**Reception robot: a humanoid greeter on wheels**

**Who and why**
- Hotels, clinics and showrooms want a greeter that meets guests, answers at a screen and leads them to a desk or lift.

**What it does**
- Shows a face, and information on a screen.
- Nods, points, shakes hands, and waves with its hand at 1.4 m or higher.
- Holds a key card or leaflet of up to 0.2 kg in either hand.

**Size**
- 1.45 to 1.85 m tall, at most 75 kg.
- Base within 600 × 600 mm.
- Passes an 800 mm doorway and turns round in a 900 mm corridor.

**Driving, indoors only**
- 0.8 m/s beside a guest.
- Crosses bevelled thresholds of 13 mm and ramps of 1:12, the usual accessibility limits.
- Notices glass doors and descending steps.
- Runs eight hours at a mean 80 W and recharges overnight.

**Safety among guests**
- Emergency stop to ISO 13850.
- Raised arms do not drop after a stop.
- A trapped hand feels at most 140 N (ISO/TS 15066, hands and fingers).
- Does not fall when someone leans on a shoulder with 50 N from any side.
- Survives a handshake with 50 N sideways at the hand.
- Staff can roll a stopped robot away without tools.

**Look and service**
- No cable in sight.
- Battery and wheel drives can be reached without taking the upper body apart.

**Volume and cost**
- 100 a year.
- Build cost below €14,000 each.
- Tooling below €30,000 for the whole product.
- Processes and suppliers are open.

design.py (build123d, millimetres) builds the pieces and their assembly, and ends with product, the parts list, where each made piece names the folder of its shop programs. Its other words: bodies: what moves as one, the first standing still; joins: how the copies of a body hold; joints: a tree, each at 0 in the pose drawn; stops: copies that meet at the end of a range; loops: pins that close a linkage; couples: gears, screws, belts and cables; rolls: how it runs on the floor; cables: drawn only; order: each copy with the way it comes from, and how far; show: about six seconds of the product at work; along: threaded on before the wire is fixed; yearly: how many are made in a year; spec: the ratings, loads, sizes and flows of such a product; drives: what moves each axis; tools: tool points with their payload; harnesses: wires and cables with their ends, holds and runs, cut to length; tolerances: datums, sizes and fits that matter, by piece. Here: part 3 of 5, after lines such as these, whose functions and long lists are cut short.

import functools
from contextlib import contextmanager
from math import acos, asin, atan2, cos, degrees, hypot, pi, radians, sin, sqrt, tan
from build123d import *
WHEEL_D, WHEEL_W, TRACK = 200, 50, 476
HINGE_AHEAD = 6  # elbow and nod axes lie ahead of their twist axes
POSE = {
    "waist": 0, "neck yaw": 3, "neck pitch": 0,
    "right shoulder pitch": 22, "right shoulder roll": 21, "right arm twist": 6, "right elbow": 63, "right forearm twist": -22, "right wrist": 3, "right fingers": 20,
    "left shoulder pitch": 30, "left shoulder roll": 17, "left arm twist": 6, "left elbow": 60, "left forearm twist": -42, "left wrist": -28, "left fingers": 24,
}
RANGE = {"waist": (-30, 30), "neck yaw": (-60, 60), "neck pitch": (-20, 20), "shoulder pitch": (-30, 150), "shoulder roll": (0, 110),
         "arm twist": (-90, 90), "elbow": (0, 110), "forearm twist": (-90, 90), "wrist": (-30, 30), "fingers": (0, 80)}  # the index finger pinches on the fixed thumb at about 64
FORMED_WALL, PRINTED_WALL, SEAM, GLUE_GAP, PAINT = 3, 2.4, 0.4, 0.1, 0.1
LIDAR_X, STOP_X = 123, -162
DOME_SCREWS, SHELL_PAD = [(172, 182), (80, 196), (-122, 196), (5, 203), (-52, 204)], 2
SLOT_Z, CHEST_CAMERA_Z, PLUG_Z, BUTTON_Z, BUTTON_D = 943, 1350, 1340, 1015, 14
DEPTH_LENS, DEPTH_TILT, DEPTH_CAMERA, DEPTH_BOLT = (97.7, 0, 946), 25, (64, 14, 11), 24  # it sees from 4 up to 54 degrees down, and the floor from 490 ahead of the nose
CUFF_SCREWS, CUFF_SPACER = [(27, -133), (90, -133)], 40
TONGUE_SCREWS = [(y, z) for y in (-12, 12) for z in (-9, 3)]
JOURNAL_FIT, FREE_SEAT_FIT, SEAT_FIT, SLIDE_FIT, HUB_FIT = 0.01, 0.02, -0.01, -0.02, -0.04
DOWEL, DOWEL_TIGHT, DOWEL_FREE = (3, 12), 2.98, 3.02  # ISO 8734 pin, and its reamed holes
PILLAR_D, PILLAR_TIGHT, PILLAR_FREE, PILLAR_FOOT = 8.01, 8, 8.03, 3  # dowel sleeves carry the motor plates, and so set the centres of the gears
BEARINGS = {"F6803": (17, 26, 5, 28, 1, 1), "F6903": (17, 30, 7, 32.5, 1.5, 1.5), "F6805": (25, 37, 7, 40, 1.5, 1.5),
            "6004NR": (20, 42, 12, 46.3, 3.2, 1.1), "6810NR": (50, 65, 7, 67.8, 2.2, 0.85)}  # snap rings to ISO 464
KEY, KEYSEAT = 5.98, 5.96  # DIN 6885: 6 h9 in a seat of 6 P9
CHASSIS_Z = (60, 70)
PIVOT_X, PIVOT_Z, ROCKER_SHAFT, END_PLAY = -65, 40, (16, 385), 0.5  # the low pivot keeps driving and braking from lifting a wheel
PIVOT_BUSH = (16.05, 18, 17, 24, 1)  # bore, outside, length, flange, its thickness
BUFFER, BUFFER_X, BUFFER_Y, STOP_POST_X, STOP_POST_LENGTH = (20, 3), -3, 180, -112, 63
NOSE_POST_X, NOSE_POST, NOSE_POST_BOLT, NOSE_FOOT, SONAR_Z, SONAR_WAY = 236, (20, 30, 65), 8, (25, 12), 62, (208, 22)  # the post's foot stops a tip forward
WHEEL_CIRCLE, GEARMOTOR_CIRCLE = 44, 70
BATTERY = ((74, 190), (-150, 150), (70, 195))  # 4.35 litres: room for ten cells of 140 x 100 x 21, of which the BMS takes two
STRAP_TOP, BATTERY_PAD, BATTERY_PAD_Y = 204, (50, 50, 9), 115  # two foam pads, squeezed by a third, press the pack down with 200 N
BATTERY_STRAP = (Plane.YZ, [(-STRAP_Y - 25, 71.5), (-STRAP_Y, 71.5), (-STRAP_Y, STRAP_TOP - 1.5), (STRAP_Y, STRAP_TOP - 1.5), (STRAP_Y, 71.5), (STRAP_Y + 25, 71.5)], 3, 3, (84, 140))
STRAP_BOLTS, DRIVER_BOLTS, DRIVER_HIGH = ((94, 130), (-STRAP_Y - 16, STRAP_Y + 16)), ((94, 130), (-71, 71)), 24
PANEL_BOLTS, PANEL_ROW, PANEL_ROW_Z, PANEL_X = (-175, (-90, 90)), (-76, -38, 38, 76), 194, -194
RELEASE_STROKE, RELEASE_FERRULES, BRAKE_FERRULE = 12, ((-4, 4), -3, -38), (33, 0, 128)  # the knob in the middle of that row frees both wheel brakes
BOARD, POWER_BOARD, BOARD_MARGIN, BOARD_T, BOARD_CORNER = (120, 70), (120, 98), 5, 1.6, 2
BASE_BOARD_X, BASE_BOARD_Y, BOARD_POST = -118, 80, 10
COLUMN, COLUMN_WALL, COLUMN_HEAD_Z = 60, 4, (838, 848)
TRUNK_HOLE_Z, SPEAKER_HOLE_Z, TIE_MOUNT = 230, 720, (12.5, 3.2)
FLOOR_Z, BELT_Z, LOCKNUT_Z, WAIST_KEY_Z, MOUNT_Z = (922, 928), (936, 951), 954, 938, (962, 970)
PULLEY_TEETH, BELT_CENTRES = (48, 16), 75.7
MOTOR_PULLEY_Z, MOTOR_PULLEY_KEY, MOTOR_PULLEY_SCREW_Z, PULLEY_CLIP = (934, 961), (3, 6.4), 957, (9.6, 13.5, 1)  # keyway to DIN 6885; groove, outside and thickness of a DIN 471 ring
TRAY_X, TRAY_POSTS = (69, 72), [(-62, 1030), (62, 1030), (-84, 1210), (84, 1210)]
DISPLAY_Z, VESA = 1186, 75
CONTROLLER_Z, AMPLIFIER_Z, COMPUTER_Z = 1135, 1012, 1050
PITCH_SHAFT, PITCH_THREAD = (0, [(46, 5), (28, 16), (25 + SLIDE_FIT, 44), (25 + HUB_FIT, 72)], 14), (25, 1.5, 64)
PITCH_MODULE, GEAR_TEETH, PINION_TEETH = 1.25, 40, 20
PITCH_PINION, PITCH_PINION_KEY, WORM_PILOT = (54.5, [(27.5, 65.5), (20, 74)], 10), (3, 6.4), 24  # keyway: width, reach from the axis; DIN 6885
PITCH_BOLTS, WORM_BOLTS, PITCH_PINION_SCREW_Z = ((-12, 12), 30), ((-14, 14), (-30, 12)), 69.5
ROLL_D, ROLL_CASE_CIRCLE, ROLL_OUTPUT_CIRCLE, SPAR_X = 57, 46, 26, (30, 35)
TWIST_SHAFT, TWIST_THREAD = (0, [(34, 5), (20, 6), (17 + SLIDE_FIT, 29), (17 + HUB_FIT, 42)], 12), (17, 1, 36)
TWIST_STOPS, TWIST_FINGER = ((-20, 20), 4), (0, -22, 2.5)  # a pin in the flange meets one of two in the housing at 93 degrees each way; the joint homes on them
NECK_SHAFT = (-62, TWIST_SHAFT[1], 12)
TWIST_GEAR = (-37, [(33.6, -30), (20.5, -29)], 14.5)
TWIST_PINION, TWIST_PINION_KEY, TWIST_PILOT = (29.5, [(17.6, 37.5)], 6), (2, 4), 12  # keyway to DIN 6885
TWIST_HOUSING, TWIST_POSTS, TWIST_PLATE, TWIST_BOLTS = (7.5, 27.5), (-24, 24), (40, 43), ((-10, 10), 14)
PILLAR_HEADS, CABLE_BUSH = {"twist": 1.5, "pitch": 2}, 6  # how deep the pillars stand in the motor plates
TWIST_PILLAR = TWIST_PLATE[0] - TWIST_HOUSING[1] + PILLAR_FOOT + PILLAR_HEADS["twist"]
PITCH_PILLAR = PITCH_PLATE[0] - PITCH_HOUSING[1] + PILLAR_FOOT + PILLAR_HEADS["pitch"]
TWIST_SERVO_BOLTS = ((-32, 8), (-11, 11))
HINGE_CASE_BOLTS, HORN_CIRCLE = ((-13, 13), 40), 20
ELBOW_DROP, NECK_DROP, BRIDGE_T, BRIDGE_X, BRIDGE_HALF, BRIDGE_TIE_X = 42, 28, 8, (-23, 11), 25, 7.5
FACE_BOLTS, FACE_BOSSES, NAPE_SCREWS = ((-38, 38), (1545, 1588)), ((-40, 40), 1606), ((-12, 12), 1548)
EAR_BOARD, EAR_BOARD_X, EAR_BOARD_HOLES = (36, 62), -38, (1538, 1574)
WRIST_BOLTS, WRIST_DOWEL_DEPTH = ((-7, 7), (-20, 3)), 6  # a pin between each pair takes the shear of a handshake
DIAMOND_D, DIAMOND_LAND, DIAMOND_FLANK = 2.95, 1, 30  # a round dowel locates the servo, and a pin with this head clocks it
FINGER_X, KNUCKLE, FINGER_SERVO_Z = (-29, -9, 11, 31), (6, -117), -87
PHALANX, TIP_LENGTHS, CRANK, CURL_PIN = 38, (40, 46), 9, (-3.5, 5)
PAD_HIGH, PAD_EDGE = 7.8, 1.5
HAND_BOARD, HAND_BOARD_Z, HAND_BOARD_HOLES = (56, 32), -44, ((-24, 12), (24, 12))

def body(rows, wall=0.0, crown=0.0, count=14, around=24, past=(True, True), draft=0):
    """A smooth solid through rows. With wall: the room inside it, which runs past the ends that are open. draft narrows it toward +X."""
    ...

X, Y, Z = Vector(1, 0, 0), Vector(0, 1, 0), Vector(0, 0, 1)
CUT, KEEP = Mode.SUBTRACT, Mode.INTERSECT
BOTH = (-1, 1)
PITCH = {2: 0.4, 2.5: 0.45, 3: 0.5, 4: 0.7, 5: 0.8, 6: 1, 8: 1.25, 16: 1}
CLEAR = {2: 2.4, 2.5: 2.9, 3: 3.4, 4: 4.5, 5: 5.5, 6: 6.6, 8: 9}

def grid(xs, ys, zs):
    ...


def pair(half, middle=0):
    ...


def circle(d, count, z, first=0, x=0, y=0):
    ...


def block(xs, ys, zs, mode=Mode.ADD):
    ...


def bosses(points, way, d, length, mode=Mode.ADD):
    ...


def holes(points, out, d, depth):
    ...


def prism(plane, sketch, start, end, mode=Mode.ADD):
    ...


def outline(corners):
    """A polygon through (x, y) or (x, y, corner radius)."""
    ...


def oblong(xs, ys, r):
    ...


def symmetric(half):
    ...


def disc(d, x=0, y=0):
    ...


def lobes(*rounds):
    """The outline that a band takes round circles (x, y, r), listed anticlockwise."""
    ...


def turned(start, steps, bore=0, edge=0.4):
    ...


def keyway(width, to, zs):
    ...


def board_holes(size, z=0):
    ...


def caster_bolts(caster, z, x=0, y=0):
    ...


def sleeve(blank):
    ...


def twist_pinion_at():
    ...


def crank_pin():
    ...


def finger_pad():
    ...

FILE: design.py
def make_phalanx():
    """Turned over, with the pad on top."""
    pin = crank_pin()
    with BuildPart() as p:
        prism(Plane.XY, lobes((0, 0, 6.5), (PHALANX, 0, 6), (pin.X, -pin.Y, 3.2)), -5, 0)
        prism(Plane.XY, finger_pad(), 0, PAD_HIGH)
        chamfer(p.edges().group_by(Axis.Z)[-1], PAD_EDGE)
        holes(grid((0, PHALANX), 0, 0), Z, 4.1, 5)
        holes([(pin.X, -pin.Y, 0)], Z, 2, 5)
    return p.part


def fingertip(length):
    rows = [(10, -5.5, 7, 6.3, 4, 4, 1), (length * 0.55, -2.5, 9, 6.3, 3.5, 3.5, 3), (length - 5, 6, 14.5, 5.5, 2.6, 2.6, 10), (length - 1, 10, 15, 3.5, 2.2, 2.2, 12.5), (length, 12, 14, 1.5, 2, 2, 13)]
    with BuildPart() as p:
        prism(Plane.XY, lobes((0, 0, 6), (CURL_PIN[0], -CURL_PIN[1], 3.2), (12, 1, 4)), 0, 8)
        add(Plane((0, 0, 6.7), x_dir=Y, z_dir=X) * body(rows, around=16))
        holes([(0, 0, 8)], Z, 2.4, 8)
        holes([(CURL_PIN[0], -CURL_PIN[1], 8)], Z, 1.6, 8)
    return p.part


def make_short_fingertip():
    return fingertip(TIP_LENGTHS[0])


def make_long_fingertip():
    return fingertip(TIP_LENGTHS[1])


def finger_rod(length):
    with BuildPart() as p:
        prism(Plane.XY, lobes((0, 0, 2.5), (length, 0, 2.5)), 0, 1)
        holes(grid((0, length), 0, 1), Z, 2.7, 1)
    return p.part


def make_push_rod():
    return finger_rod(FINGER_SERVO_Z - KNUCKLE[1])


def make_curl_link():
    return finger_rod(hypot(PHALANX, 2 * CURL_PIN[1]))


# ================================================================ circuit boards
def board(size, points, d):
    with BuildPart() as p:
        prism(Plane.XY, oblong(pair(size[0] / 2), pair(size[1] / 2), BOARD_CORNER), 0, BOARD_T)
        holes([(q[0], q[1], BOARD_T) for q in map(tuple, points)], Z, d, BOARD_T)
    return p.part


def make_power_board():
    return board(POWER_BOARD, board_holes(POWER_BOARD), 3.2)


def make_controller_board():
    return board(BOARD, board_holes(BOARD), 3.2)


def make_hand_board():
    return board(HAND_BOARD, HAND_BOARD_HOLES, 2.7)


def make_ear_board():
    return board(EAR_BOARD, [(0, z - sum(EAR_BOARD_HOLES) / 2) for z in EAR_BOARD_HOLES], 3.2)


# ================================================================ standard parts
HEADS = {"ISO4762": {2: (3.8, 2, 1.5), 2.5: (4.5, 2.5, 2), 3: (5.5, 3, 2.5), 4: (7, 4, 3), 5: (8.5, 5, 4), 6: (10, 6, 5), 8: (13, 8, 6)},
         "ISO7380": {2.5: (4.7, 1.4, 1.5), 3: (5.7, 1.65, 2), 4: (7.6, 2.2, 2.5), 5: (9.5, 2.75, 3), 6: (10.5, 3.3, 4)},
         "ISO4026": {4: (0, 0, 2)}, "TAPPING": {2.9: (5.5, 2.4, 2)}}  # across, high, key


def make_screw(standard, d, length):
    across, high, key = HEADS[standard][d]
    crown = {"ISO4762": [(across / 2, high)], "ISO4026": []}.get(standard, [(across / 2, high * 0.2), (across * 0.4, high * 0.65), (across * 0.24, high)])
    with BuildPart() as p:
        revolve(Plane.XZ * outline([(0, -length), (d * 0.38, -length), (d / 2, d * 0.12 - length), (d / 2, 0), *([(across / 2, 0)] if across else []), *crown, (0, high)]), Axis.Z)
        with BuildSketch(Plane.XY.offset(high)):
            RegularPolygon(key / 2, 6, major_radius=False)
        extrude(amount=-d * 0.35, mode=CUT)
    return p.part


def make_shoulder_screw(d, shoulder, thread, length, across, high):
    with BuildPart() as p:
        turned(-shoulder - length, [(thread, -shoulder), (d, 0), (across, high)], edge=0.2)
        with BuildSketch(Plane.XY.offset(high)):
            RegularPolygon(d / 4, 6, major_radius=False)
        extrude(amount=-1.1, mode=CUT)
    return p.part


def make_spacer(d, bore, length):
    with BuildPart() as p:
        prism(Plane.XY, disc(d) - disc(bore), 0, length)
    return p.part


def make_standoff(thread, length, stud):
    with BuildPart() as p:
        with BuildSketch():
            RegularPolygon({3: 2.75, 4: 3.5}[thread], 6, major_radius=False)
        extrude(amount=length)
        bosses([(0, 0, 0)], -Z, thread, stud)
        holes([(0, 0, length)], Z, thread, 7)
    return p.part


def make_inner_ring(bore, outside, width, *_):
    with BuildPart() as p:
        turned(0, [(bore + (outside - bore) / 3, width)], bore, 0.2)
    return p.part


def make_outer_ring(bore, outside, width, flange, proud, lip):
    with BuildPart() as p:
        turned(0, [(outside, proud - lip)] * (proud > lip) + [(flange, proud), (outside, width)], bore + (outside - bore) / 3 + 0.1, 0.2)
    return p.part


def make_key():
    with BuildPart() as p:
        prism(Plane.YZ, lobes((0, -5, KEY / 2), (0, 5, KEY / 2)), 0, 4)
    return p.part


def make_circlip(groove, outside, thickness):
    with BuildPart() as p:
        prism(Plane.XY, disc(outside, -0.4 * thickness) - disc(groove), 0, thickness)
        block((0, outside), pair(thickness), (0, 2), CUT)
    return p.part


def make_dowel(d, length):
    with BuildPart() as p:
        turned(-length, [(d, 0)], edge=0.3)
    return p.part


def make_diamond_pin():  # its head bears on two lands across X, and is relieved along Y
    d, length = DOWEL
    slope = tan(radians(DIAMOND_FLANK))
    ridge = (DIAMOND_LAND + slope * sqrt(DIAMOND_D ** 2 - DIAMOND_LAND ** 2)) / 2
    with BuildPart() as p:
        turned(-length, [(d, -WRIST_DOWEL_DEPTH), (DIAMOND_D, 0)], edge=0.3)
        prism(Plane.XY, disc(2 * d) - symmetric([(0, -ridge), (ridge / slope, 0), (0, ridge)]), -WRIST_DOWEL_DEPTH, 0, CUT)
    return p.part


def make_pillar(length):
    return sleeve((0, [(PILLAR_D, length)], 4.3))


def make_pivot_bush():
    bore, outside, length, flange, lip = PIVOT_BUSH
    return sleeve((-lip, [(flange, 0), (outside + 0.05, length - lip)], bore))


def make_rocker_shaft():
    d, length = ROCKER_SHAFT
    with BuildPart() as p:
        turned(-length / 2, [(d + SLIDE_FIT, length / 2)], edge=1)
        fittings("Rocker shaft")
    return p.part


def make_cuff_spacer():
    with BuildPart() as p:
        with BuildSketch():
            RegularPolygon(2.75, 6, major_radius=False)
        extrude(amount=CUFF_SPACER)
        fittings("Cuff spacer")
    return p.part


def make_cable_bush(outside, bore):  # its slit is left off
    return sleeve((0, [(outside + 0.2, CABLE_BUSH)], bore))


def make_locknut(bore, outside, high, slot):
    with BuildPart() as p:
        turned(0, [(outside, high)], bore)
        with PolarLocations(outside / 2, 4):
            Box(slot - 1, slot, 30, mode=CUT)
    return p.part

def make_panel_nut():
    with BuildPart() as p:
        with BuildSketch():
            RegularPolygon(12, 6, major_radius=False)
            Circle(8, mode=CUT)
        extrude(amount=8)
    return p.part


def make_tie_mount():
    side, high = TIE_MOUNT
    with BuildPart() as p:
        prism(Plane.XY, oblong(pair(side / 2), pair(side / 2), 1.5), 0, 1.2)
        block(pair(3), pair(2), (1.2, high))
        block(pair(1.5), pair(2), (1.2, high - 0.8), CUT)
    return p.part


def make_grommet():
    with BuildPart() as p:
        turned(-COLUMN_WALL - 2, [(40, -COLUMN_WALL), (36, 0), (42, 2)], 31)
    return p.part


def pulley_radius(k):
    return PULLEY_TEETH[k] * 5 / (2 * pi) - 0.57


def make_waist_pulley():  # a stock pulley, whose seller turns the hub and cuts bore and keyway
    with BuildPart() as p:
        turned(FLOOR_Z[0] + BEARINGS["6810NR"][4], [(54.5, 925.5), (64, BELT_Z[0] - 1), (2 * pulley_radius(0), LOCKNUT_Z)], 50.03)
        holes(circle(2 * pulley_radius(0) - 1, PULLEY_TEETH[0], LOCKNUT_Z), Z, 3, LOCKNUT_Z - BELT_Z[0] + 1)
        block((0, 26.7), pair(3), (920, 960), CUT)
    return p.part


def make_motor_pulley():
    low, top = MOTOR_PULLEY_Z
    with BuildPart() as p:
        turned(low, [(31, BELT_Z[0] - 0.5), (2 * pulley_radius(1), BELT_Z[1] + 0.5), (31, BELT_Z[1] + 2), (20, top)], 10)
        holes(circle(2 * pulley_radius(1) - 1, PULLEY_TEETH[1], BELT_Z[1] + 0.5), Z, 3, 16)
        keyway(*MOTOR_PULLEY_KEY, MOTOR_PULLEY_Z)
        bosses([(0, 0, MOTOR_PULLEY_SCREW_Z)], Y, 4, 10, CUT)  # the set screw only takes up the key's play
    return p.part


def make_waist_belt():  # its teeth are left off
    band = lambda t: lobes((0, 0, pulley_radius(0) + t), (0, BELT_CENTRES, pulley_radius(1) + t))
    with BuildPart() as p:
        prism(Plane.XY, band(1.8) - band(0), *BELT_Z)
    return p.part


# ================================================================ bought units
# Sockets: piece -> {port: (plug, middle of the mouth, way out, way of the pin row)}
PLUGS = {"JST PH 4": (9.8, 4.5, 4.5), "JST XH 2": (7.3, 5.7, 5), "JST XH 4": (12.3, 5.7, 5), "JST GH 2": (3.8, 4.2, 3), "JST GH 4": (6.2, 4.2, 3), "JST GH 6": (8.8, 4.2, 3),
         "JST GH 12": (16.2, 4.2, 3), "XT30": (10.2, 5.2, 6), "XT60": (15.5, 8.2, 8), "Micro-Fit 2x5": (15.9, 6.9, 6), "Nano-Fit 2x2": (6, 6.5, 6), "Nano-Fit 2x3": (8.5, 6.5, 6)}  # wide, thick, deep
SOCKETS = {
    "Twist servo": {"in": ("Nano-Fit 2x2", (-6, 3, 30), Z, X), "out": ("Nano-Fit 2x2", (-20, 3, 30), Z, X)},
    "Hinge servo": {"in": ("Nano-Fit 2x2", (-HINGE_AHEAD, 0, 40.5), Z, Y), "out": ("Nano-Fit 2x2", (0, -22, 0), -Y, X)},
    "Roll actuator": {"in": ("Nano-Fit 2x3", (4.5 - ROLL_D / 2, 0, 0), -X, Z), "out": ("Nano-Fit 2x2", (0, 0, -20), -Z, X)},
    "Worm servo": {"in": ("JST XH 4", (0, -28, 36), Z, X)},
    "Wrist servo": {"in": ("JST PH 4", (0, 0, 9), Z, X), "out": ("JST PH 4", (-3, -5, -25), -Z, X)},
    "Waist motor": {"in": ("JST XH 4", (0, 0, 112), Z, X)},
    "Wheel motor": {"in": ("Micro-Fit 2x5", (-28, 0, 45), -X, Z)},
    "Wheel driver": {"stop": ("JST XH 4", (112, -65, STRAP_TOP + 14), -Y, X), **{name: (plug, (80, y, STRAP_TOP + 10), -X, Y) for name, plug, y in (
        ("right", "Micro-Fit 2x5", -52), ("power", "XT30", -30), ("bus on", "JST PH 4", 6), ("bus", "JST XH 4", 30), ("left", "Micro-Fit 2x5", 52))}},
    "Battery": {"out": ("XT60", (74, -42, 168), -X, Y), "charge": ("XT30", (74, -24, 168), -X, Y), "bus": ("JST PH 4", (74, 6, 164), -X, Y)},
    "Lidar": {"in": ("JST GH 6", (LIDAR_X - 25, 0, 244), -X, Y)},
    "Stop switch": {"in": ("JST XH 4", (STOP_X, -11, 234), -Y, Z)},
    "Floor sensor": {"in": ("JST PH 4", (0, -2.8, -30), -Z, X), "out": ("JST PH 4", (0, 2.8, -30), -Z, X)},
    "Brake release": {"contact": ("JST GH 2", (0, 4, -30), -Z, X)},
    "Ultrasonic sensor": {"in": ("JST PH 4", (0, 0, -30), -Z, X)},
    "Charge socket": {"in": ("XT30", (0, -2.4, -30), -Z, X), "contact": ("JST GH 2", (0, 4, -30), -Z, X)},
    "Speaker": {"in": ("JST XH 2", (16, 0, -27), -Z, Y)},
    "Amplifier": {"in": ("JST GH 6", (53, -14, AMPLIFIER_Z + 14), -X, Y), "out": ("JST XH 4", (53, 6, AMPLIFIER_Z + 14), -X, Y)},
    "Chest display": {"in": ("JST GH 12", (72, 0, DISPLAY_Z), -X, Y)},
    "Depth camera": {"in": ("JST GH 4", (0, 0, -DEPTH_CAMERA[2]), -Z, X)},
    "Wake button": {"in": ("JST GH 4", (80, 0, BUTTON_Z + 12), Z, Y)},
    "Camera": {"in": ("JST GH 4", (0, -5, -19), -Z, X)},
    "Microphone array": {"in": ("JST GH 4", (22, 0, 1626), -X, Y)},
    "Computer": {"audio": ("JST GH 6", (-34, -15, 1034), X, Y), "depth": ("JST GH 4", (-34, 16, 1034), X, Y), "wake": ("JST GH 4", (-34, 16, 1056), X, Y), **{name: (plug, (x, y, COMPUTER_Z + 45), Z, Y) for name, plug, x, y in (
        ("torso", "JST GH 4", -48, -40), ("power", "JST XH 2", -48, -24), ("base", "JST GH 4", -48, -7), ("lidar", "JST GH 6", -48, 9), ("head", "JST GH 6", -48, 28),
        ("display", "JST GH 12", -64, 16), ("camera", "JST GH 4", -64, -12))}},
    "Face display": {name: (plug, (72, y, z), -X, Y) for name, plug, y, z in (
        ("in", "JST GH 6", 0, 1470), ("camera", "JST GH 4", -7, 1502), ("sound", "JST GH 4", 7, 1502), ("right", "JST GH 2", -40, 1500), ("left", "JST GH 2", 40, 1500))},
}


def sockets(piece):
    for plug, at, out, row in SOCKETS[piece].values():
        wide, thick, deep = PLUGS[plug]
        with Locations(Plane(at, x_dir=row, z_dir=out)):
            Box(wide + 0.4, thick + 0.4, 2 * deep + 0.4, mode=CUT)
        if plug == "XT60":
            bosses([Vector(at) + row * 3.6 * s - out for s in BOTH], -out, 3.5, deep)


def tappings(piece):
    """The tapped holes of a bought unit: (points, way out, thread, depth)."""
    return {
        "Wheel rim": [([Z * 19], Z, 5, 11)],
        "Twist servo": [(grid(*TWIST_SERVO_BOLTS, 0), -Z, 2.5, 4.5)],
        "Hinge servo": [*((grid(HINGE_CASE_BOLTS[0], s * 20, HINGE_CASE_BOLTS[1]), Y * s, 2.5, 5) for s in BOTH), ([Vector(17, y, z) for y, z in TONGUE_SCREWS], X, 2.5, 5)],
        "Hinge horn": [([Vector(q.X, 25, q.Y) for q in circle(HORN_CIRCLE, 4, 0, 45)], Y, 3, 4)],
        "Roll actuator": [(circle(ROLL_CASE_CIRCLE, 6, -16, 30), -Z, 3, 7)],
        "Roll output": [(circle(ROLL_OUTPUT_CIRCLE, 4, 30, 45), Z, 4, 6.5)],
        "Worm servo": [(grid(*WORM_BOLTS, 0), -Z, 4, 8)],
        "Wrist servo": [(grid(WRIST_BOLTS[0], 10, WRIST_BOLTS[1]), Y, 3, 6.5)],
        "Rocker shaft": [([Z * s * ROCKER_SHAFT[1] / 2], Z * s, 8, 18) for s in BOTH],
        "Cuff spacer": [([Vector()], -Z, 3, 8), ([Z * CUFF_SPACER], Z, 3, 8)],
        "Wrist output": [t for s in BOTH for t in ((grid(s * 15, pair(6), 0), X * s, 2, 3.8), (grid(s * 15, 0, 0), X * s, 3, 7))],
        "Finger horn": [([crank_pin() + Z * 7.2], Z, 2, 2)],
        "Waist motor": [(circle(35, 4, 0, 45), -Z, 3, 6)],
        "Lidar": [(grid(LIDAR_X, pair(20), 235), -Z, 3, 7)],
        "Stop switch": [(grid(STOP_X, pair(17), 263), -Z, 3, 8)],
        "Speaker": [(grid(0, pair(16), 0), -X, 4, 8)],
        "Chest display": [(grid(72, pair(VESA / 2), pair(VESA / 2, DISPLAY_Z)), -X, 4, 7)],
        "Depth camera": [(grid(pair(DEPTH_BOLT), 0, -DEPTH_CAMERA[2]), -Z, 3, 6)],
        "Face display": [(grid(72, *FACE_BOLTS), -X, 3, 6)],
        "Camera": [(grid(pair(13), -3, -19), -Z, 2, 4)],
        "Microphone array": [(grid(36, pair(14), 1622.5), -Z, 2, 4)],
    }.get(piece, [])


def fittings(piece):
    for points, out, d, depth in tappings(piece):
        holes(points, out, d, depth)
    if piece in SOCKETS:
        sockets(piece)


def make_tyre():
    with BuildPart() as p:
        revolve(Plane.XZ * outline([(73, -22), (84, -WHEEL_W / 2, 20), (WHEEL_D / 2, -22, 11), (WHEEL_D / 2, 22, 11), (84, WHEEL_W / 2, 20), (73, 22)]), Axis.Z)
    return p.part


def make_wheel_rim():
    with BuildPart() as p:
        revolve(Plane.XZ * outline([(0, 8), (30.05, 8), (30.05, 5), (36, 5), (42, 13), (68, 13), (68, -22), (73, -22), (73, 22), (68, 22), (68, 19), (0, 19)]), Axis.Z)
        fittings("Wheel rim")
        holes(circle(WHEEL_CIRCLE, 4, 19, 45), Z, CLEAR[6], 11)
    return p.part


def make_wheel_motor():
    with BuildPart() as p:
        turned(-3, [(47.96, 0), (54, 28), (56, 112), (46, 145)])
        prism(Plane.XY, oblong(pair(29.5), pair(29.5), 4), 0, 6)
        holes(circle(GEARMOTOR_CIRCLE, 4, 6, 45), Z, CLEAR[5], 6)
        holes([(0, 0, -3)], -Z, 15.1, 18)
        bosses([BRAKE_FERRULE], -X, 8, 12)  # for the brake's release cable
        fittings("Wheel motor")
    return p.part


def make_wheel_motor_shaft():
    with BuildPart() as p:
        turned(-30, [(11.98, -5), (15, 14.9)])
        block((0, 7.5), pair(1.99), (-28, -8))
    return p.part


def make_caster_plate(caster):
    d, _, _, high, side, thick, _, screw = caster
    with BuildPart() as p:
        prism(Plane.XY, oblong(pair(side / 2), pair(side / 2), 5), high - thick, high)
        bosses([(0, 0, high - thick)], -Z, side - 16, 4)
        holes(caster_bolts(caster, high), Z, CLEAR[screw], thick)
        holes([(0, 0, high - thick)], Z, 20.1, 4)
    return p.part


def make_caster_fork(caster):
    d, tread, trail, high, side, thick, *_ = caster
    crown, low, half, nose = high - thick - 4.1, d / 2 - 7, tread / 2 + 4, side / 2 - 13
    with BuildPart() as p:
        prism(Plane.XZ, outline([(nose, crown), (-nose - 3, crown), (-trail - 8, low, 6), (-trail + 5, low, 6), (nose, crown - 7)]), -half, half)
        block(pair(40), pair(half - 2.5), (0, crown - 2.5), CUT)
        bosses([(0, 0, crown)], Z, 20, 4)
        bosses([(-trail, -half, d / 2)], Y, 6, 2 * half)
    return p.part


def make_caster_wheel(caster):
    r, half = caster[0] / 2, caster[1] / 2
    with BuildPart() as p:
        revolve(Plane.XZ * outline([(3.04, -half - 1.3), (r, -half, 4), (r, half, 4), (3.04, half + 1.3)]), Axis.Z)
    return p.part


def make_buffer():
    with BuildPart() as p:
        turned(0, [BUFFER], edge=1)
    return p.part


def make_nose_foot():
    with BuildPart() as p:
        turned(0, [NOSE_FOOT], edge=2)
        bosses([(0, 0, 0)], -Z, 6, 10)
    return p.part


def boxed(piece, xs, ys, zs, r=3, plane=Plane.XY, ears=None):
    """A unit in a plain case; ears: the block of its flange, its holes, their way out and size."""
    u, v, w = (xs, ys, zs) if plane == Plane.XY else (ys, zs, xs)
    with BuildPart() as p:
        prism(plane, oblong(u, v, r), *w)
        if ears:
            block(*ears[0])
            holes(*ears[1:], 3)
        fittings(piece)
    return p.part


def make_battery():
    return boxed("Battery", *BATTERY, 8, Plane.YZ)


def make_battery_pad():  # drawn squeezed
    return boxed("Battery pad", pair(BATTERY_PAD[0] / 2), pair(BATTERY_PAD[1] / 2), (BATTERY[2][1], STRAP_TOP - 2.6))


def make_wheel_driver():
    return boxed("Wheel driver", (80, 156), pair(65), (STRAP_TOP, STRAP_TOP + DRIVER_HIGH), ears=((BATTERY_STRAP[4], pair(77), (STRAP_TOP, STRAP_TOP + 3)), grid(*DRIVER_BOLTS, STRAP_TOP + 3), Z, CLEAR[3]))


def make_computer():
    return boxed("Computer", (-74, -34), pair(56), pair(45, COMPUTER_Z), 4, Plane.YZ, (((-37, -34), pair(68), pair(10, TRAY_POSTS[0][1])), [(-37, y, z) for y, z in TRAY_POSTS[:2]], -X, CLEAR[4]))


def make_amplifier():
    return boxed("Amplifier", (53, 69), pair(29), pair(20, AMPLIFIER_Z), 3, Plane.YZ, (((66, 69), pair(38), pair(6, AMPLIFIER_Z)), grid(66, pair(34), AMPLIFIER_Z), -X, CLEAR[3]))


def make_chest_display():
    return boxed("Chest display", (72, 87), pair(74), pair(117, DISPLAY_Z), 6, Plane.YZ)


def make_depth_camera():
    wide, high, deep = DEPTH_CAMERA
    return boxed("Depth camera", pair(wide / 2), pair(high / 2), (-deep, 0))


def make_wake_button():
    with BuildPart() as p:
        add(boxed("Wake button", (72, 86), pair(12), pair(12, BUTTON_Z), 3, Plane.YZ))
        block((72, 75.5), pair(21), pair(5, BUTTON_Z))
        holes(grid(75.5, pair(17), BUTTON_Z), X, CLEAR[3], 3.5)
        bosses([(86, 0, BUTTON_Z)], X, BUTTON_D, 9)
    return p.part


def make_face_display():
    return boxed("Face display", (72, 82), pair(48), (1440, 1598), 8, Plane.YZ)


def make_microphone_array():
    return boxed("Microphone array", (22, 50), pair(19), (1622.5, 1629.5))


def make_camera():
    with BuildPart() as p:
        prism(Plane.XY, oblong(pair(16), (-9, 4), 2), -19, -12)
        turned(-12, [(8.8, 0)])
        holes([(0, 0, 0)], Z, 5, 0.6)
        fittings("Camera")
    return p.part


def make_lidar():
    with BuildPart() as p:
        prism(Plane.XY, oblong(pair(25, LIDAR_X), pair(25), 5), 235, 274)
        with Locations((LIDAR_X, 0, 274)):
            Cone(24, 20, 31, align=(Align.CENTER, Align.CENTER, Align.MIN))
        fillet(p.edges().sort_by(Axis.Z)[-1], 4)
        fittings("Lidar")
    return p.part


def make_stop_switch():
    with BuildPart() as p:
        prism(Plane.XY, oblong(pair(22, STOP_X), pair(22), 5), 263, 292)
        bosses([(STOP_X, 0, 222)], Z, 22, 78)
        holes([(STOP_X, 0, 300)], Z, 14.1, 14)
        fittings("Stop switch")
    return p.part


def make_stop_button():
    with BuildPart() as p:
        revolve(Plane.XZ * outline([(0, 290), (7, 290), (7, 304), (14, 304), (14, 312, 4), (0, 313)]), Axis.Z)
    return p.part


def panel_unit(piece, recess):
    with BuildPart() as p:
        turned(-30, [(16, 0), (22, 5)])
        holes([(0, 0, 5)], Z, 13, recess)
        fittings(piece)
    return p.part


def make_floor_sensor():
    return panel_unit("Floor sensor", 1)


def make_ultrasonic_sensor():
    return panel_unit("Ultrasonic sensor", 0.5)


def make_charge_socket():
    return panel_unit("Charge socket", 10)


def make_brake_release():
    with BuildPart() as p:
        add(panel_unit("Brake release", 1))
        holes([(0, 0, 5)], Z, 8.1, 26)
        bosses(grid(*RELEASE_FERRULES), Z, 5, 8)
    return p.part


def make_release_knob():
    with BuildPart() as p:
        turned(-20.9, [(8, 14), (26, 22)], edge=1.5)
    return p.part


def make_main_switch():  # its key and the barrel's turn are left off
    with BuildPart() as p:
        add(panel_unit("Main switch", 1))
        block(pair(4), pair(0.8), (-8, 5), CUT)
    return p.part


def make_speaker():
    with BuildPart() as p:
        prism(Plane.YZ, oblong(pair(27), pair(27), 10), 0, 35)
        with Locations(Plane.YZ.offset(31)):
            Cone(8, 23, 8, mode=CUT)
        fittings("Speaker")
    return p.part


def make_fan():  # rotor and frame as one
    with BuildPart() as p:
        prism(Plane.XY, oblong(pair(25), pair(25), 4) - disc(46), 0, 10)
        bosses([(0, 0, 0.5)], Z, 22, 9.5)
        with PolarLocations(17, 7):
            with Locations((0, 0, 5)):
                Box(14, 9, 0.8, rotation=(40, 0, 0))
        holes(grid(pair(20), pair(20), 10), Z, CLEAR[3], 10)
    return p.part


def make_blanking_plug():
    with BuildPart() as p:
        revolve(Plane.XZ * outline([(0, -6), (4, -6), (5.1, -3.4), (4.5, -3.4), (4.5, 0), (8, 0), (8, 0.6), (5, 1.5), (0, 1.5)]), Axis.Z)
    return p.part


def make_waist_motor():
    with BuildPart() as p:
        turned(-2, [(24.96, 0), (42, 46), (40, 112)])
        holes([(0, 0, -2)], -Z, 12.1, 12)
        fittings("Waist motor")
    return p.part


def make_waist_motor_shaft():
    low, top = (z - MOUNT_Z[1] for z in MOTOR_PULLEY_Z)
    with BuildPart() as p:
        turned(low - 3, [(9.98, top), (12, 9.9)])
        prism(Plane.XY, disc(12) - disc(PULLEY_CLIP[0]), low - PULLEY_CLIP[2] - 0.1, low, CUT)
        shaft_key(*MOTOR_PULLEY_KEY, (low + 2, top - 3))
    return p.part


def make_worm_servo():
    with BuildPart() as p:
        prism(Plane.XY, oblong(pair(20), (-40, 18), 4), 0, 36)
        bosses([(0, -40, 18.5)], -Y, 35, 62)
        turned(-2, [(WORM_PILOT + SLIDE_FIT, 1)])
        holes([(0, 0, -2)], -Z, 10.1, 22)
        fittings("Worm servo")
    return p.part


def shaft_key(width, to, zs):
    block((0, to - 0.2), pair(width / 2 - 0.01), zs)


def make_worm_servo_shaft():
    with BuildPart() as p:
        turned(-22, [(9.98, 19.9)])
        shaft_key(*PITCH_PINION_KEY, (-21, -3))
    return p.part


def make_roll_actuator():
    with BuildPart() as p:
        turned(-36.5, [(25 + SLIDE_FIT, -29.5), (28, -16), (ROLL_D, 26)])
        holes([(0, 0, 26)], Z, 36.1, 6)
        holes([(0, 0, -36.5)], -Z, 19, 12.5)
        fittings("Roll actuator")
    return p.part


def make_roll_output():
    with BuildPart() as p:
        turned(20.1, [(36, 30)])
        fittings("Roll output")
    return p.part


def make_twist_servo():
    with BuildPart() as p:
        prism(Plane.XY, oblong((-35.25, 11.25), pair(14.25), 3), 0, 34)
        turned(-2, [(TWIST_PILOT + SLIDE_FIT, 1)])
        holes([(0, 0, -2)], -Z, 8.1, 12)
        fittings("Twist servo")
    return p.part


def make_twist_servo_shaft():
    with BuildPart() as p:
        turned(-15.2, [(5.98, -5.5), (8, 9.9)], edge=0.2)
        prism(Plane.XY, disc(7) - disc(5.7), -14.3, -13.5, CUT)
        shaft_key(*TWIST_PINION_KEY, (-13.4, -5.5))
    return p.part


def make_hinge_servo():
    with BuildPart() as p:
        prism(Plane.XZ, oblong(pair(17), (-14, 44.5), 3), -20, 20)
        bosses([(0, -20, 0)], -Y, 19.5, 5)
        bosses([(0, -20, 0)], -Y, 17 + SLIDE_FIT, 10)
        holes([(0, -30, 0)], -Y, 13, 4)
        holes([(0, 20, 0)], Y, 12.1, 6)
        fittings("Hinge servo")
    return p.part


def make_hinge_horn():
    with BuildPart() as p:
        bosses([(0, 25, 0)], -Y, 26, 4.7)
        bosses([(0, 25, 0)], -Y, 12, 10.9)
        fittings("Hinge horn")
    return p.part


def make_wrist_servo():
    with BuildPart() as p:
        prism(Plane.YZ, oblong(pair(10), (-25, 9), 2) - disc(6.1), -10.5, 10.5)
        holes(grid(0, 10, WRIST_BOLTS[1]), Y, DOWEL_FREE, WRIST_DOWEL_DEPTH + 0.5)
        fittings("Wrist servo")
    return p.part


def make_wrist_output():
    with BuildPart() as p:
        bosses([(-15, 0, 0)], X, 6, 30)
        bosses([(-15, 0, 0), (10.8, 0, 0)], X, 16, 4.2)
        fittings("Wrist output")
    return p.part


def make_finger_servo():
    with BuildPart() as p:
        prism(Plane.XY, oblong((-17.5, 6), pair(4), 1), -11.9, 4.9)
        block((-23.5, -16), (2, 4), (-11, 4))
        holes(grid(-20.5, 4, pair(4.5, -3.5)), Y, CLEAR[2], 2)
        holes([(0, 0, 4.9)], Z, 4.1, 5)
    return p.part


def make_finger_horn():
    pin = crank_pin()
    with BuildPart() as p:
        prism(Plane.XY, lobes((0, 0, 3.2), (pin.X, pin.Y, 2.3)), 5.2, 7.2)
        bosses([(0, 0, 0)], Z, 4, 6)
        fittings("Finger horn")
    return p.part


# ================================================================ list of pieces
PIECES = {}


def made(material, finish, names):
    PIECES.update({name: {"folder": name.lower().replace(" ", "_"), "material": material, "finish": finish} for name in names.split(", ")})


def thread(male, d, start, end, pitch=None):
    return {"male": male, "d": d, "pitch": pitch or PITCH[d], "from": list(Vector(start)), "to": list(Vector(end))}


def bought(sold_as, *parts):
    """parts: (piece, grams, finish, material, further threads ...)."""
    for name, grams, finish, material, *threads in parts:
        threads += [thread(False, d, q, q - out * depth) for points, out, d, depth in tappings(name) for q in points]
        PIECES[name] = {"bought": sold_as, "grams": grams, "finish": finish, "material": material, **({"threads": threads} if threads else {})}


WHITE, BLUE, BLACK, STEEL, ALU = "#f4f2ee paint", "#2f7fc4 paint", "black plastic", "steel", "aluminium"
made("ABS", WHITE, "Dome left, Dome right, Thigh front, Thigh back, Chest shell, Back shell, Face shell, Cranium left, Cranium right")
made("PETG", WHITE, "Ankle front, Ankle back, Shin front, Shin back, Sensor hood, "
     "Upper arm front, Upper arm back, Elbow tongue, Elbow cover front, Elbow cover back, Forearm cover, Right palm, Left palm, Hand back")
made("ABS", "#f4f2ee plastic", "Wheel trim, Lower left boss, Lower right boss, Upper left boss, Upper right boss, "
     "Left loin boss, Right loin boss, Left back boss, Right back boss, Thigh block, Knee block, Seam tab, Left temple boss, Right temple boss, Nape block, "
     "Left nose block, Right nose block, Left tail boss, Right tail boss")
made("PETG", BLUE, "Waist ring, Thigh panel rim, Shin panel rim, Hub cap, Crown patch")
made("ABS", "black paint", "Neck collar, Shoulder liner")
made("acrylic", "#14123c plastic", "Visor")  # tinted, and the display shines through it
made("acrylic", BLACK, "Screen surround, Sensor window")  # the window lets infrared through
made("acrylic", "#ffffff plastic", "Crescent lens")  # opal
made("ABS", BLACK, "Short fingertip, Long fingertip, Visor frame, Camera mount")
made("PETG", BLACK, "Left arch liner, Right arch liner")
made("aluminium 6061-T6", WHITE, "Nose post")
made("stainless steel 304", "blackened steel", "Push rod, Curl link")
made("mild steel S235", "black paint", "Chassis, Rear panel, Hatch cover, Rocker, Arch plate, Caster bridge, Column foot, Column tube, Column head")
made("mild steel S235", "zinc steel", "Front stay, Side stay, Rear stay, Front arch stay, Rear arch stay, Battery strap, Battery stop, Lidar bracket, Column post, Speaker plate, Bridge post, Stop post")
made("steel C45", "blackened steel", "Axle, Shoulder shaft, Axle sleeve, Shoulder sleeve")
made("alloy steel 42CrMo4", "blackened steel", "Shoulder gear, Shoulder pinion, Twist gear, Twist pinion")  # from quenched and tempered bar
made("aluminium 7075-T6", ALU, "Twist shaft, Neck shaft, Waist spindle")
made("aluminium 6061-T6", ALU, "Waist housing, Torso floor, Waist motor mount, Screen tray, Shoulder housing, Worm plate, Twist housing, Servo plate, Palm plate, Waist sleeve, Twist sleeve")
made("aluminium 6061-T6", "black anodised", "Axle housing, Pivot block, Shaft block, Shoulder yoke, Drive spar, Idler spar, Hinge bridge, Elbow horn cheek, Elbow idler cheek, Neck horn cheek, Neck idler cheek, Knuckle, Phalanx")
made("aluminium 5052-H32", ALU, "Frame plate, Cover strap, Head frame, Ear bracket")
made("aluminium 5052-H32", "black anodised", "Hinge bracket, Forearm spar")
made("FR4", BLACK, "Power board")
made("FR4", "green plastic", "Controller board, Hand board")
made("FR4", "white plastic", "Ear board")

bought("solid rubber wheel 200 x 50, four-bolt rim", ("Tyre", 780, "black rubber", "rubber"), ("Wheel rim", 560, ALU, ALU))
bought("brushless servo motor 24 V 100 W, geared 30:1, with encoder and spring brake with cable release", ("Wheel motor", 2000, "black paint", STEEL), ("Wheel motor shaft", 52, STEEL, STEEL))
bought("low swivel caster 50 mm with polyurethane tread, 50 kg", ("Caster plate", 70, "zinc steel", STEEL), ("Caster fork", 75, "black paint", STEEL), ("Caster wheel", 45, BLACK, "PA6"))
bought("swivel caster 75 mm with polyurethane tread, 60 kg", ("Front caster plate", 110, "zinc steel", STEEL), ("Front caster fork", 130, "black paint", STEEL), ("Front caster wheel", 100, BLACK, "PA6"))
bought("latching pull knob M16 for two Bowden cables, with a contact that opens when it is pulled",
       ("Brake release", 30, BLACK, "brass", thread(True, 16, (0, 0, 0), (0, 0, -30))), ("Release knob", 8, BLACK, "PA6"))
bought("ground shaft {} h7 x {}, both ends tapped M8".format(*ROCKER_SHAFT), ("Rocker shaft", 590, STEEL, STEEL))
bought("large washer ISO 7093 8.4 x 24 x 2", ("End washer", 6, "zinc steel", STEEL))
bought("rubber foot {} x {} with M6 stud".format(*NOSE_FOOT), ("Nose foot", 14, "black rubber", "rubber", thread(True, 6, (0, 0, 0), (0, 0, -10))))
bought("LiFePO4 battery pack 25.6 V 32 Ah with BMS protection, thermistor, charge gauge on RS-485, 25 A fuse and 10 A charge fuse", ("Battery", 7200, "#27476e plastic", "ABS"))
bought("dual brushless wheel driver 24 V 2 x 10 A with two-channel safe torque off, brake outputs on a supply of their own, RS-485", ("Wheel driver", 380, "black paint", ALU))
bought("scanning lidar 270 degrees 24 V 4 W", ("Lidar", 130, BLACK, "PC"))
bought("emergency stop switch 22 mm, latching, two NC contacts, with guard", ("Stop switch", 70, BLACK, "PA6"), ("Stop button", 8, "#4a1210 plastic", "PA6"))
for name, sold_as in (("Floor sensor", "optical distance sensor M16 24 V 0.3 W, RS-485"), ("Ultrasonic sensor", "ultrasonic sensor M16 24 V 0.4 W, RS-485"),
                      ("Charge socket", "panel socket M16, 2 poles, 30 V 10 A, with a contact that the plug opens"), ("Main switch", "key switch M16 30 V 6 A, off - on - sprung reset")):
    bought(sold_as, (name, 22, BLACK, "brass", thread(True, 16, (0, 0, 0), (0, 0, -30))))
bought("boxed loudspeaker 50 mm 4 ohm 5 W", ("Speaker", 110, BLACK, "ABS"))
bought("USB stereo amplifier module 24 V 2 x 5 W", ("Amplifier", 45, BLACK, "ABS"))
bought("embedded computer 24 V 25 W with Wi-Fi, inertial sensor, heat sink and each supply output fused at 1 A", ("Computer", 620, "dark grey paint", ALU))
bought("touch display 10.1 inch 12 V 6 W, VESA 75", ("Chest display", 560, "#b4dcf0 plastic", "glass"))
bought("display 6.5 inch with built-in computer 24 V 8 W", ("Face display", 240, "#101030 plastic", "glass"))
bought("USB depth camera module 5 V 2 W", ("Depth camera", 25, BLACK, "ABS"))
bought("touch button 14 mm with ring light 5 V 0.1 W", ("Wake button", 10, BLACK, "ABS"))
bought("USB camera module 5 V 1 W", ("Camera", 8, BLACK, "ABS"))
bought("USB microphone array 5 V 0.5 W", ("Microphone array", 10, BLACK, "ABS"))
bought("fan 50 x 10 24 V 1 W", ("Fan", 18, BLACK, "PBT-GF30"))
bought("blanking plug for a 9 mm hole", ("Blanking plug", 1, "black rubber", "TPE"))
bought("self-adhesive cable tie mount 12.5 x 12.5", ("Tie mount", 0.25, BLACK, "PA6"))
bought("self-adhesive rubber washer 10 x 4.5 x 2", ("Rubber washer", 0.15, "black rubber", "rubber"))
bought("self-adhesive EPDM foam pad {} x {}, {} thick when free".format(*BATTERY_PAD), ("Battery pad", 4, "black rubber", "foam"))
bought("self-adhesive rubber buffer {} x {}".format(*BUFFER), ("Buffer", 1, "black rubber", "rubber"))
bought("flanged plain bush 16 x 18 x 17", ("Pivot bush", 1.6, "grey plastic", "PA6-GF30"))
CABLE_BUSHES = {"Arm cable bush": (12, 2.7), "Shoulder cable bush": (16, 4)}  # hole, bundle
for name, (hole, bundle) in CABLE_BUSHES.items():
    bought(f"slit rubber strain relief bush for a {hole} mm hole", (name, 1, "black rubber", "rubber"))
bought("rubber grommet for a 36 mm hole", ("Grommet", 4, "black rubber", "rubber"))
bought("planetary servo gearmotor 24 V 30 W 50:1 with keyed shaft, absolute encoder and driver, RS-485", ("Waist motor", 620, "black paint", STEEL), ("Waist motor shaft", 17, STEEL, STEEL))
bought("worm servo gearmotor 24 V 40 W 125:1, self-locking, keyed shaft, two encoders, driver, RS-485", ("Worm servo", 440, "grey paint", ALU), ("Worm servo shaft", 25, STEEL, STEEL))
bought("servo actuator 24 V 40 W 100:1, 12 N m, with a holding brake that slips at 7 N m, two encoders, driver and through wiring, RS-485", ("Roll actuator", 350, "dark grey paint", ALU), ("Roll output", 50, STEEL, STEEL))
bought("bus servo 24 V 15 W 200:1, 2.1 N m rated, 4.4 stall, keyed shaft, RS-485", ("Twist servo", 92, BLACK, ALU), ("Twist servo shaft", 5, STEEL, STEEL))
bought("bus servo 24 V 15 W 200:1, 4 N m rated, 9 stall, RS-485", ("Hinge servo", 160, BLACK, ALU), ("Hinge horn", 12, ALU, ALU))
bought("bus servo 24 V 3 W 200:1, 0.6 N m rated, 1.5 stall, RS-485", ("Wrist servo", 26, BLACK, ALU), ("Wrist output", 6, ALU, ALU))
bought("wing servo 8 mm 5 V 1 W 250:1, 0.25 N m stall", ("Finger servo", 8, BLACK, ALU), ("Finger horn", 0.5, ALU, ALU))
bought("timing pulley HTD 5M 48 teeth, bore 50 with keyway", ("Waist pulley", 150, ALU, ALU))
bought("timing pulley HTD 5M 16 teeth, bore 10 with keyway", ("Motor pulley", 25, ALU, ALU, thread(False, 4, (0, 10, MOTOR_PULLEY_SCREW_Z), (0, 5, MOTOR_PULLEY_SCREW_Z))))
bought("timing belt HTD 320-5M-15", ("Waist belt", 18, "black rubber", "rubber"))
bought("locknut KMK10 M50x1.5 with locking insert", ("Locknut", 170, STEEL, STEEL, thread(False, 50, (0, 0, 0), (0, 0, 14), 1.5)))
bought("locknut KM5 M25x1.5 with locking patch", ("Shoulder locknut", 25, STEEL, STEEL, thread(False, 25, (0, 0, 0), (0, 0, 7), 1.5)))
bought("locknut KM3 M17x1 with locking patch", ("Twist locknut", 13, STEEL, STEEL, thread(False, 17, (0, 0, 0), (0, 0, 5), 1)))
bought("dowel pin ISO 8734 3 x 12", ("Dowel", 0.7, STEEL, STEEL))
bought(f"diamond locating pin 3 x 12, shank m6, head {DIAMOND_D} x {WRIST_DOWEL_DEPTH} with lands of {DIAMOND_LAND}", ("Diamond pin", 0.6, STEEL, STEEL))
bought("dowel pin ISO 8734 6 x 24", ("Stop pin", 5.3, STEEL, STEEL))
bought("parallel key DIN 6885 6x4x16", ("Key", 3, STEEL, STEEL))
bought("circlip DIN 471 6x0.7", ("Pinion circlip", 0.1, "blackened steel", "spring steel"))
bought("circlip DIN 471 10x1", ("Pulley circlip", 0.3, "blackened steel", "spring steel"))
bought("circlip DIN 471 20x1.2", ("Circlip", 1.3, "blackened steel", "spring steel"))
PIECES["Washer"] = {"bought": "ISO7089 M8"}
PIECES["Panel nut"] = {"bought": "ISO4035 M16x1"}
SHOULDER_SCREWS = {"Knuckle screw": (4, 5.4, 3, 5, 6, 1.5), "Link screw": (2.5, 1.4, 2, 3, 4.5, 1.5), "Horn screw": (2.5, 1.4, 2, 2, 4.5, 1.5),
                   "Pivot screw": (4, 5.4, 3, 7, 6, 1.5), "Rod screw": (2.5, 1.4, 2, 4, 4.5, 1.5)}  # diameter and length of shoulder, thread and head
for name, (d, shoulder, size, length, *_) in SHOULDER_SCREWS.items():
    forming = {"Pivot screw": -1, "Rod screw": -0.7}.get(name)  # these form their thread in the fingertip
    sold_as = f"thread-forming shoulder screw {d} x {shoulder}, thread {size}" if forming else f"shoulder screw {d} x {shoulder}, M{size}"
    bought(sold_as, (name, round(d * d * (shoulder + length) * 0.008, 1), "blackened steel", STEEL, thread(True, size, (0, 0, -shoulder), (0, 0, -shoulder - length), forming)))
for code, (bore, outside, width, *_) in BEARINGS.items():
    grams = round((outside ** 2 - bore ** 2) * width * 0.0014, 1)
    bought(f"ball bearing {code} 2RS C3 with " + ("snap ring" if code.endswith("NR") else "flange"), (f"Inner ring {code}", grams, STEEL, "bearing steel"), (f"Outer ring {code}", 2 * grams, STEEL, "bearing steel"))
for name, length in (("Twist pillar", TWIST_PILLAR), ("Shoulder pillar", PITCH_PILLAR)):
    bought(f"ground dowel sleeve 8 x 4.3 x {length:g}, m6", (name, round(length * 0.28), STEEL, STEEL))
for name, blank, (d, pitch, stop) in (("Shoulder shaft", PITCH_SHAFT, PITCH_THREAD), ("Twist shaft", TWIST_SHAFT, TWIST_THREAD), ("Neck shaft", NECK_SHAFT, TWIST_THREAD)):
    PIECES[name]["threads"] = [thread(True, d, Z * blank[1][-1][1], Z * stop, pitch)]
STANDOFFS = {"M3x10": (3, 10, 3), "M4x35": (4, 35, 6)}  # thread, length, stud
for code, (d, length, stud) in STANDOFFS.items():
    bought(f"hexagon standoff {code}, male and female", (f"Standoff {code}", length * d / 15, "brass", "brass", thread(True, d, (0, 0, 0), (0, 0, -stud)), thread(False, d, (0, 0, length), (0, 0, length - 7))))
bought(f"hexagon standoff M3x{CUFF_SPACER}, female at both ends", ("Cuff spacer", 2.6, ALU, ALU))
bought("nylon spacer 5.5 x 3.2 x 3", ("Board spacer", 0.1, "white plastic", "PA6"))


# ================================================================ places, joints and order of assembly
PLACES, BODIES, JOINTS, JOINS, LOOPS, COUPLES, DRIVES, TOOLS, ROLLS = {}, {"base": []}, [], [], [], [], [], [], []
STEPS, PUT_IN, AXIS_TIES, BUSHES, BOWDENS, STOPS = [[]], {}, {}, {}, [], []
HERE, FLIP = Location(), Rot(180, 0, 0)
# Screws that go into metal carry a locking patch to DIN 267-28, which their names leave out
SCREWS = {"Cap": "ISO4762", "Button": "ISO7380", "Bright": "ISO7380", "Set": "ISO4026", "Tapping": "TAPPING"}


def listed(v):
    return [round(c, 6) for c in v]


def facing(point, out):
    return Plane(Vector(point), z_dir=out).location

class Link:
    """A frame on one of the robot's bodies, in which pieces are placed."""

    def __init__(self, body, frame=HERE):
        self.body, self.frame = body, frame

    def at(self, place):
        return Link(self.body, self.frame * (place.location if isinstance(place, Plane) else place))

    def point(self, p=(0, 0, 0)):
        return (self.frame * Pos(Vector(p))).position

    def way(self, v):
        return self.point(v) - self.point()

    def add(self, piece, place=HERE):
        PLACES.setdefault(piece, []).append(self.at(place).frame)
        BODIES.setdefault(self.body, []).append(last(piece))
        return last(piece)

    def step(self, names, way=Z, travel=80):
        STEPS[-1].append({"put": names, "from": listed(self.way(way)), "travel": travel})
        PUT_IN.update(dict.fromkeys(names, STEPS[-1]))
        return names

    def put(self, piece, way=Z, travel=80, place=HERE, **joins):
        name, = self.step([self.add(piece, place)], way, travel)
        JOINS.extend([name, other, how] for how, other in joins.items())
        return name

    def path(self, *moves):
        """Gives the last step a way of several moves, from its place outward."""
        STEPS[-1][-1] = {"put": STEPS[-1][-1]["put"], "path": [listed(self.way(move)) for move in moves]}

    def several(self, piece, points, out, travel=40):
        return self.step([self.add(piece, facing(p, out)) for p in points], out, travel)

    def screws(self, kind, d, length, points, out):
        size = f"{d}x{length}" if kind == "Tapping" else f"M{d}x{length}"
        PIECES[f"{kind} screw {size}"] = {"bought": f"{SCREWS[kind]} {size}", "finish": "stainless steel" if kind == "Bright" else "blackened steel"}
        return self.several(f"{kind} screw {size}", points, out, length + 6)

    @contextmanager
    def group(self, name, way=Z, travel=150):
        STEPS.append([])
        yield
        steps = STEPS.pop()
        first = next(step for step in steps if "put" in step)
        del first["from"], first["travel"]
        STEPS[-1].append({"group": name, "steps": steps})
        self.step(["@" + name], way, travel)

    def hinge(self, name, body, axis=Z, angle=0.0, limits=None):
        JOINTS.append({"name": name, "type": "hinge", "on": self.body, "moves": body, "at": listed(self.point()), "axis": listed(self.way(axis))})
        if limits:
            JOINTS[-1]["range"] = [end - angle for end in limits]
        return Link(body, self.frame * Location((0, 0, 0), tuple(axis), angle))

    def axis(self, side, kind, body, axis):
        name = f"{side} {kind}".strip()
        return self.hinge(name, f"{side} {body}".strip(), axis, POSE[name], RANGE[kind])


def last_put():
    return STEPS[-1][-1]["put"][-1]


def last(piece):
    return f"{piece}-{len(PLACES[piece])}"


def drive(joint, by, rated, peak, speed, **more):
    DRIVES.append({"joint": joint, "by": by, "rated": rated, "peak": peak, "speed": speed, **more})


def joint_named(name):
    return next(j for j in JOINTS if j["name"] == name)


def bearing(code, fixed, turning, place, way=-Z):
    """Puts a bearing in, as a rule from its flange's side, and gives its outer and inner ring."""
    return fixed.at(place).step([fixed.add(f"Outer ring {code}", place), Link(turning.body, fixed.frame).add(f"Inner ring {code}", place)], way, 50)


def bearing_places(code, zs):
    """Those of the first bearing, the sleeve and the second bearing."""
    _, _, width, _, proud, _ = BEARINGS[code]
    return Pos(0, 0, zs[0] - proud), Pos(0, 0, zs[0] - proud + width), Pos(0, 0, zs[1] + proud) * FLIP


def bearing_pair(code, fixed, turning, zs, housing, spacer):
    """The outer rings are pressed in. The shaft slides through, and its locknut clamps inner rings and sleeve."""
    first, between, second = bearing_places(code, zs)
    JOINS.append([bearing(code, fixed, turning, first)[0], housing, "press"])
    Link(turning.body, fixed.frame).put(spacer, place=between)
    JOINS.append([bearing(code, fixed, turning, second)[0], housing, "press"])


def cable_bush(joint, link, piece, host):
    bush = link.put(piece, press=host)
    BUSHES[joint] = {"by": bush, "at": listed(link.point(Z * CABLE_BUSH / 2)), "along": listed(link.way(Z)), "after": bush}


def pinion_link(joint, fixed, turning, at):
    """The pinion's hinge, turned so that its teeth mesh with the gear's."""
    ratio, tooth, toward = GEAR_TEETH / PINION_TEETH, 360 / PINION_TEETH, degrees(atan2(at.Y, at.X))
    turn = degrees(atan2(turning.way(X).dot(fixed.way(Y)), turning.way(X).dot(fixed.way(X))))
    return fixed.at(Pos(at)).hinge(f"{joint} pinion", f"{joint} pinion", Z, (toward + 180 - (turn - toward) * ratio) % tooth - tooth / 2)


def mesh(joint, turning, pinion, wheel):
    main = joint_named(joint)
    sense = round(turning.way(Z).dot(Vector(main["axis"]))) * (1 if main["moves"] == turning.body else -1)
    COUPLES.append({"follows": f"{joint} pinion", "drive": joint, "ratio": -sense * GEAR_TEETH / PINION_TEETH, "between": [pinion, wheel]})


def twist_unit(joint, fixed, turning, speed, shaft="Twist shaft"):
    housing = fixed.put("Twist housing")
    bearing_pair("F6903", fixed, turning, TWIST_HOUSING, housing, "Twist sleeve")
    pins = fixed.several("Dowel", grid(*TWIST_STOPS, TWIST_HOUSING[0] - DOWEL[1] / 2), -Z) + fixed.several("Twist pillar", grid(TWIST_POSTS, 0, TWIST_HOUSING[1] - PILLAR_FOOT), Z)
    JOINS.extend([pin, housing, "press"] for pin in pins)
    with turning.group(f"{joint} shaft", -Z, 80):
        shaft = turning.put(shaft)
        turning.put("Dowel", -Y, 20, facing(TWIST_FINGER, -Y), press=shaft)
    wheel = turning.put("Twist gear", place=FLIP)
    turning.put("Twist locknut", place=Pos(0, 0, -TWIST_GEAR[0]))
    pinion, face, servo = pinion_link(joint, fixed, turning, twist_pinion_at()), Pos(0, 0, TWIST_PLATE[1]), fixed.at(Pos(twist_pinion_at()))
    with fixed.group(f"{joint} servo", Z, 60):
        drive(joint, fixed.step([servo.add("Twist servo", face), pinion.add("Twist servo shaft", face)]), 4, 8, speed)
        fixed.put("Servo plate", -Z)
        servo.screws("Button", 2.5, 6, grid(*TWIST_SERVO_BOLTS, TWIST_PLATE[0]), -Z)
        mesh(joint, turning, pinion.put("Twist pinion", -Z), wheel)
        pinion.put("Pinion circlip", -Z, 20, Pos(0, 0, TWIST_PINION[0] - 0.75), snap=last("Twist servo shaft"))
    fixed.screws("Cap", 4, 25, grid(TWIST_POSTS, 0, TWIST_PLATE[1]), Z)
    AXIS_TIES[joint] = mounted_tie(fixed, last("Twist servo"), (0, twist_pinion_at().Y - 14.25, 66), -Y, Z, 4)
    return shaft


def hinge_unit(joint, case, fork, kind, speed, cover=False):
    """The servo in its bracket, and the two cheeks of the fork."""
    servo, horn = case.step([case.add("Hinge servo"), fork.add("Hinge horn")], -Z)
    drive(joint, [servo, horn], 4, 9, speed)
    for s in BOTH:
        case.screws("Button", 2.5, 6, grid(HINGE_CASE_BOLTS[0], s * 22, HINGE_CASE_BOLTS[1]), Y * s)
    if cover:
        case.put("Elbow tongue", -Z, 100)
        case.screws("Cap", 2.5, 16, [(29, y, z) for y, z in TONGUE_SCREWS], X)
    fork.put(f"{kind} horn cheek", Y, place=Plane.XZ.offset(-BRIDGE_HALF - 3))
    fork.at(Plane.XZ).screws("Button", 3, 6, circle(HORN_CIRCLE, 4, -BRIDGE_HALF - 3, 45), -Z)
    with fork.group(f"{joint} idler", -Y, 25):
        idler = fork.put(f"{kind} idler cheek", place=Plane.XZ.offset(BRIDGE_HALF))
        JOINS.append([bearing("F6803", fork, case, facing((0, -30, 0), Y))[0], idler, "press"])


def bridge_screws(fork, drop):
    for y in (BRIDGE_HALF + 3, -BRIDGE_HALF - 4):
        fork.screws("Button", 3, 10, grid(pair(11, -HINGE_AHEAD), y, -drop - BRIDGE_T / 2), Y * (y / abs(y)))


def mount_board(link, piece, size=BOARD):
    link.several("Standoff M3x10", board_holes(size), Z)
    link.put(piece, place=Pos(0, 0, BOARD_POST))
    link.screws("Button", 3, 6, board_holes(size, BOARD_POST + BOARD_T), Z)


def panel_fitting(link, piece, point, out, thickness):
    link.several(piece, [point], out, 50)
    link.several("Panel nut", [Vector(point) - out * thickness], -out)


def shell_pad(link, host, at, out):
    link.put("Rubber washer", out, 20, facing(at - out * (FORMED_WALL + SHELL_PAD), out), glue=host)


def fit_caster(plate, name, kind, caster):
    d, _, trail, high, _, thick, _, screw = caster
    fork = plate.hinge(f"{name} swivel", f"{name} fork")
    wheel = fork.at(Pos(-trail, 0, d / 2)).hinge(f"{name} wheel", f"{name} wheel", Y)
    plate.step([plate.add(f"{kind} plate"), fork.add(f"{kind} fork"), wheel.add(f"{kind} wheel", Rot(90, 0, 0))], -Z)
    plate.screws("Button", screw, 10, caster_bolts(caster, high - thick), -Z)
    ROLLS.append([wheel.body, last(f"{kind} wheel")])


def hanger_place(y):
    return Pos(PIVOT_X, y, CHASSIS_Z[0]) * FLIP


def turned_over(s, zs):
    """The place of a flat piece that serves both sides."""
    return HERE if s > 0 else Pos(0, 0, sum(zs)) * FLIP


def release_place():
    return Plane((PANEL_X, 0, PANEL_ROW_Z), x_dir=-Y, z_dir=-X)
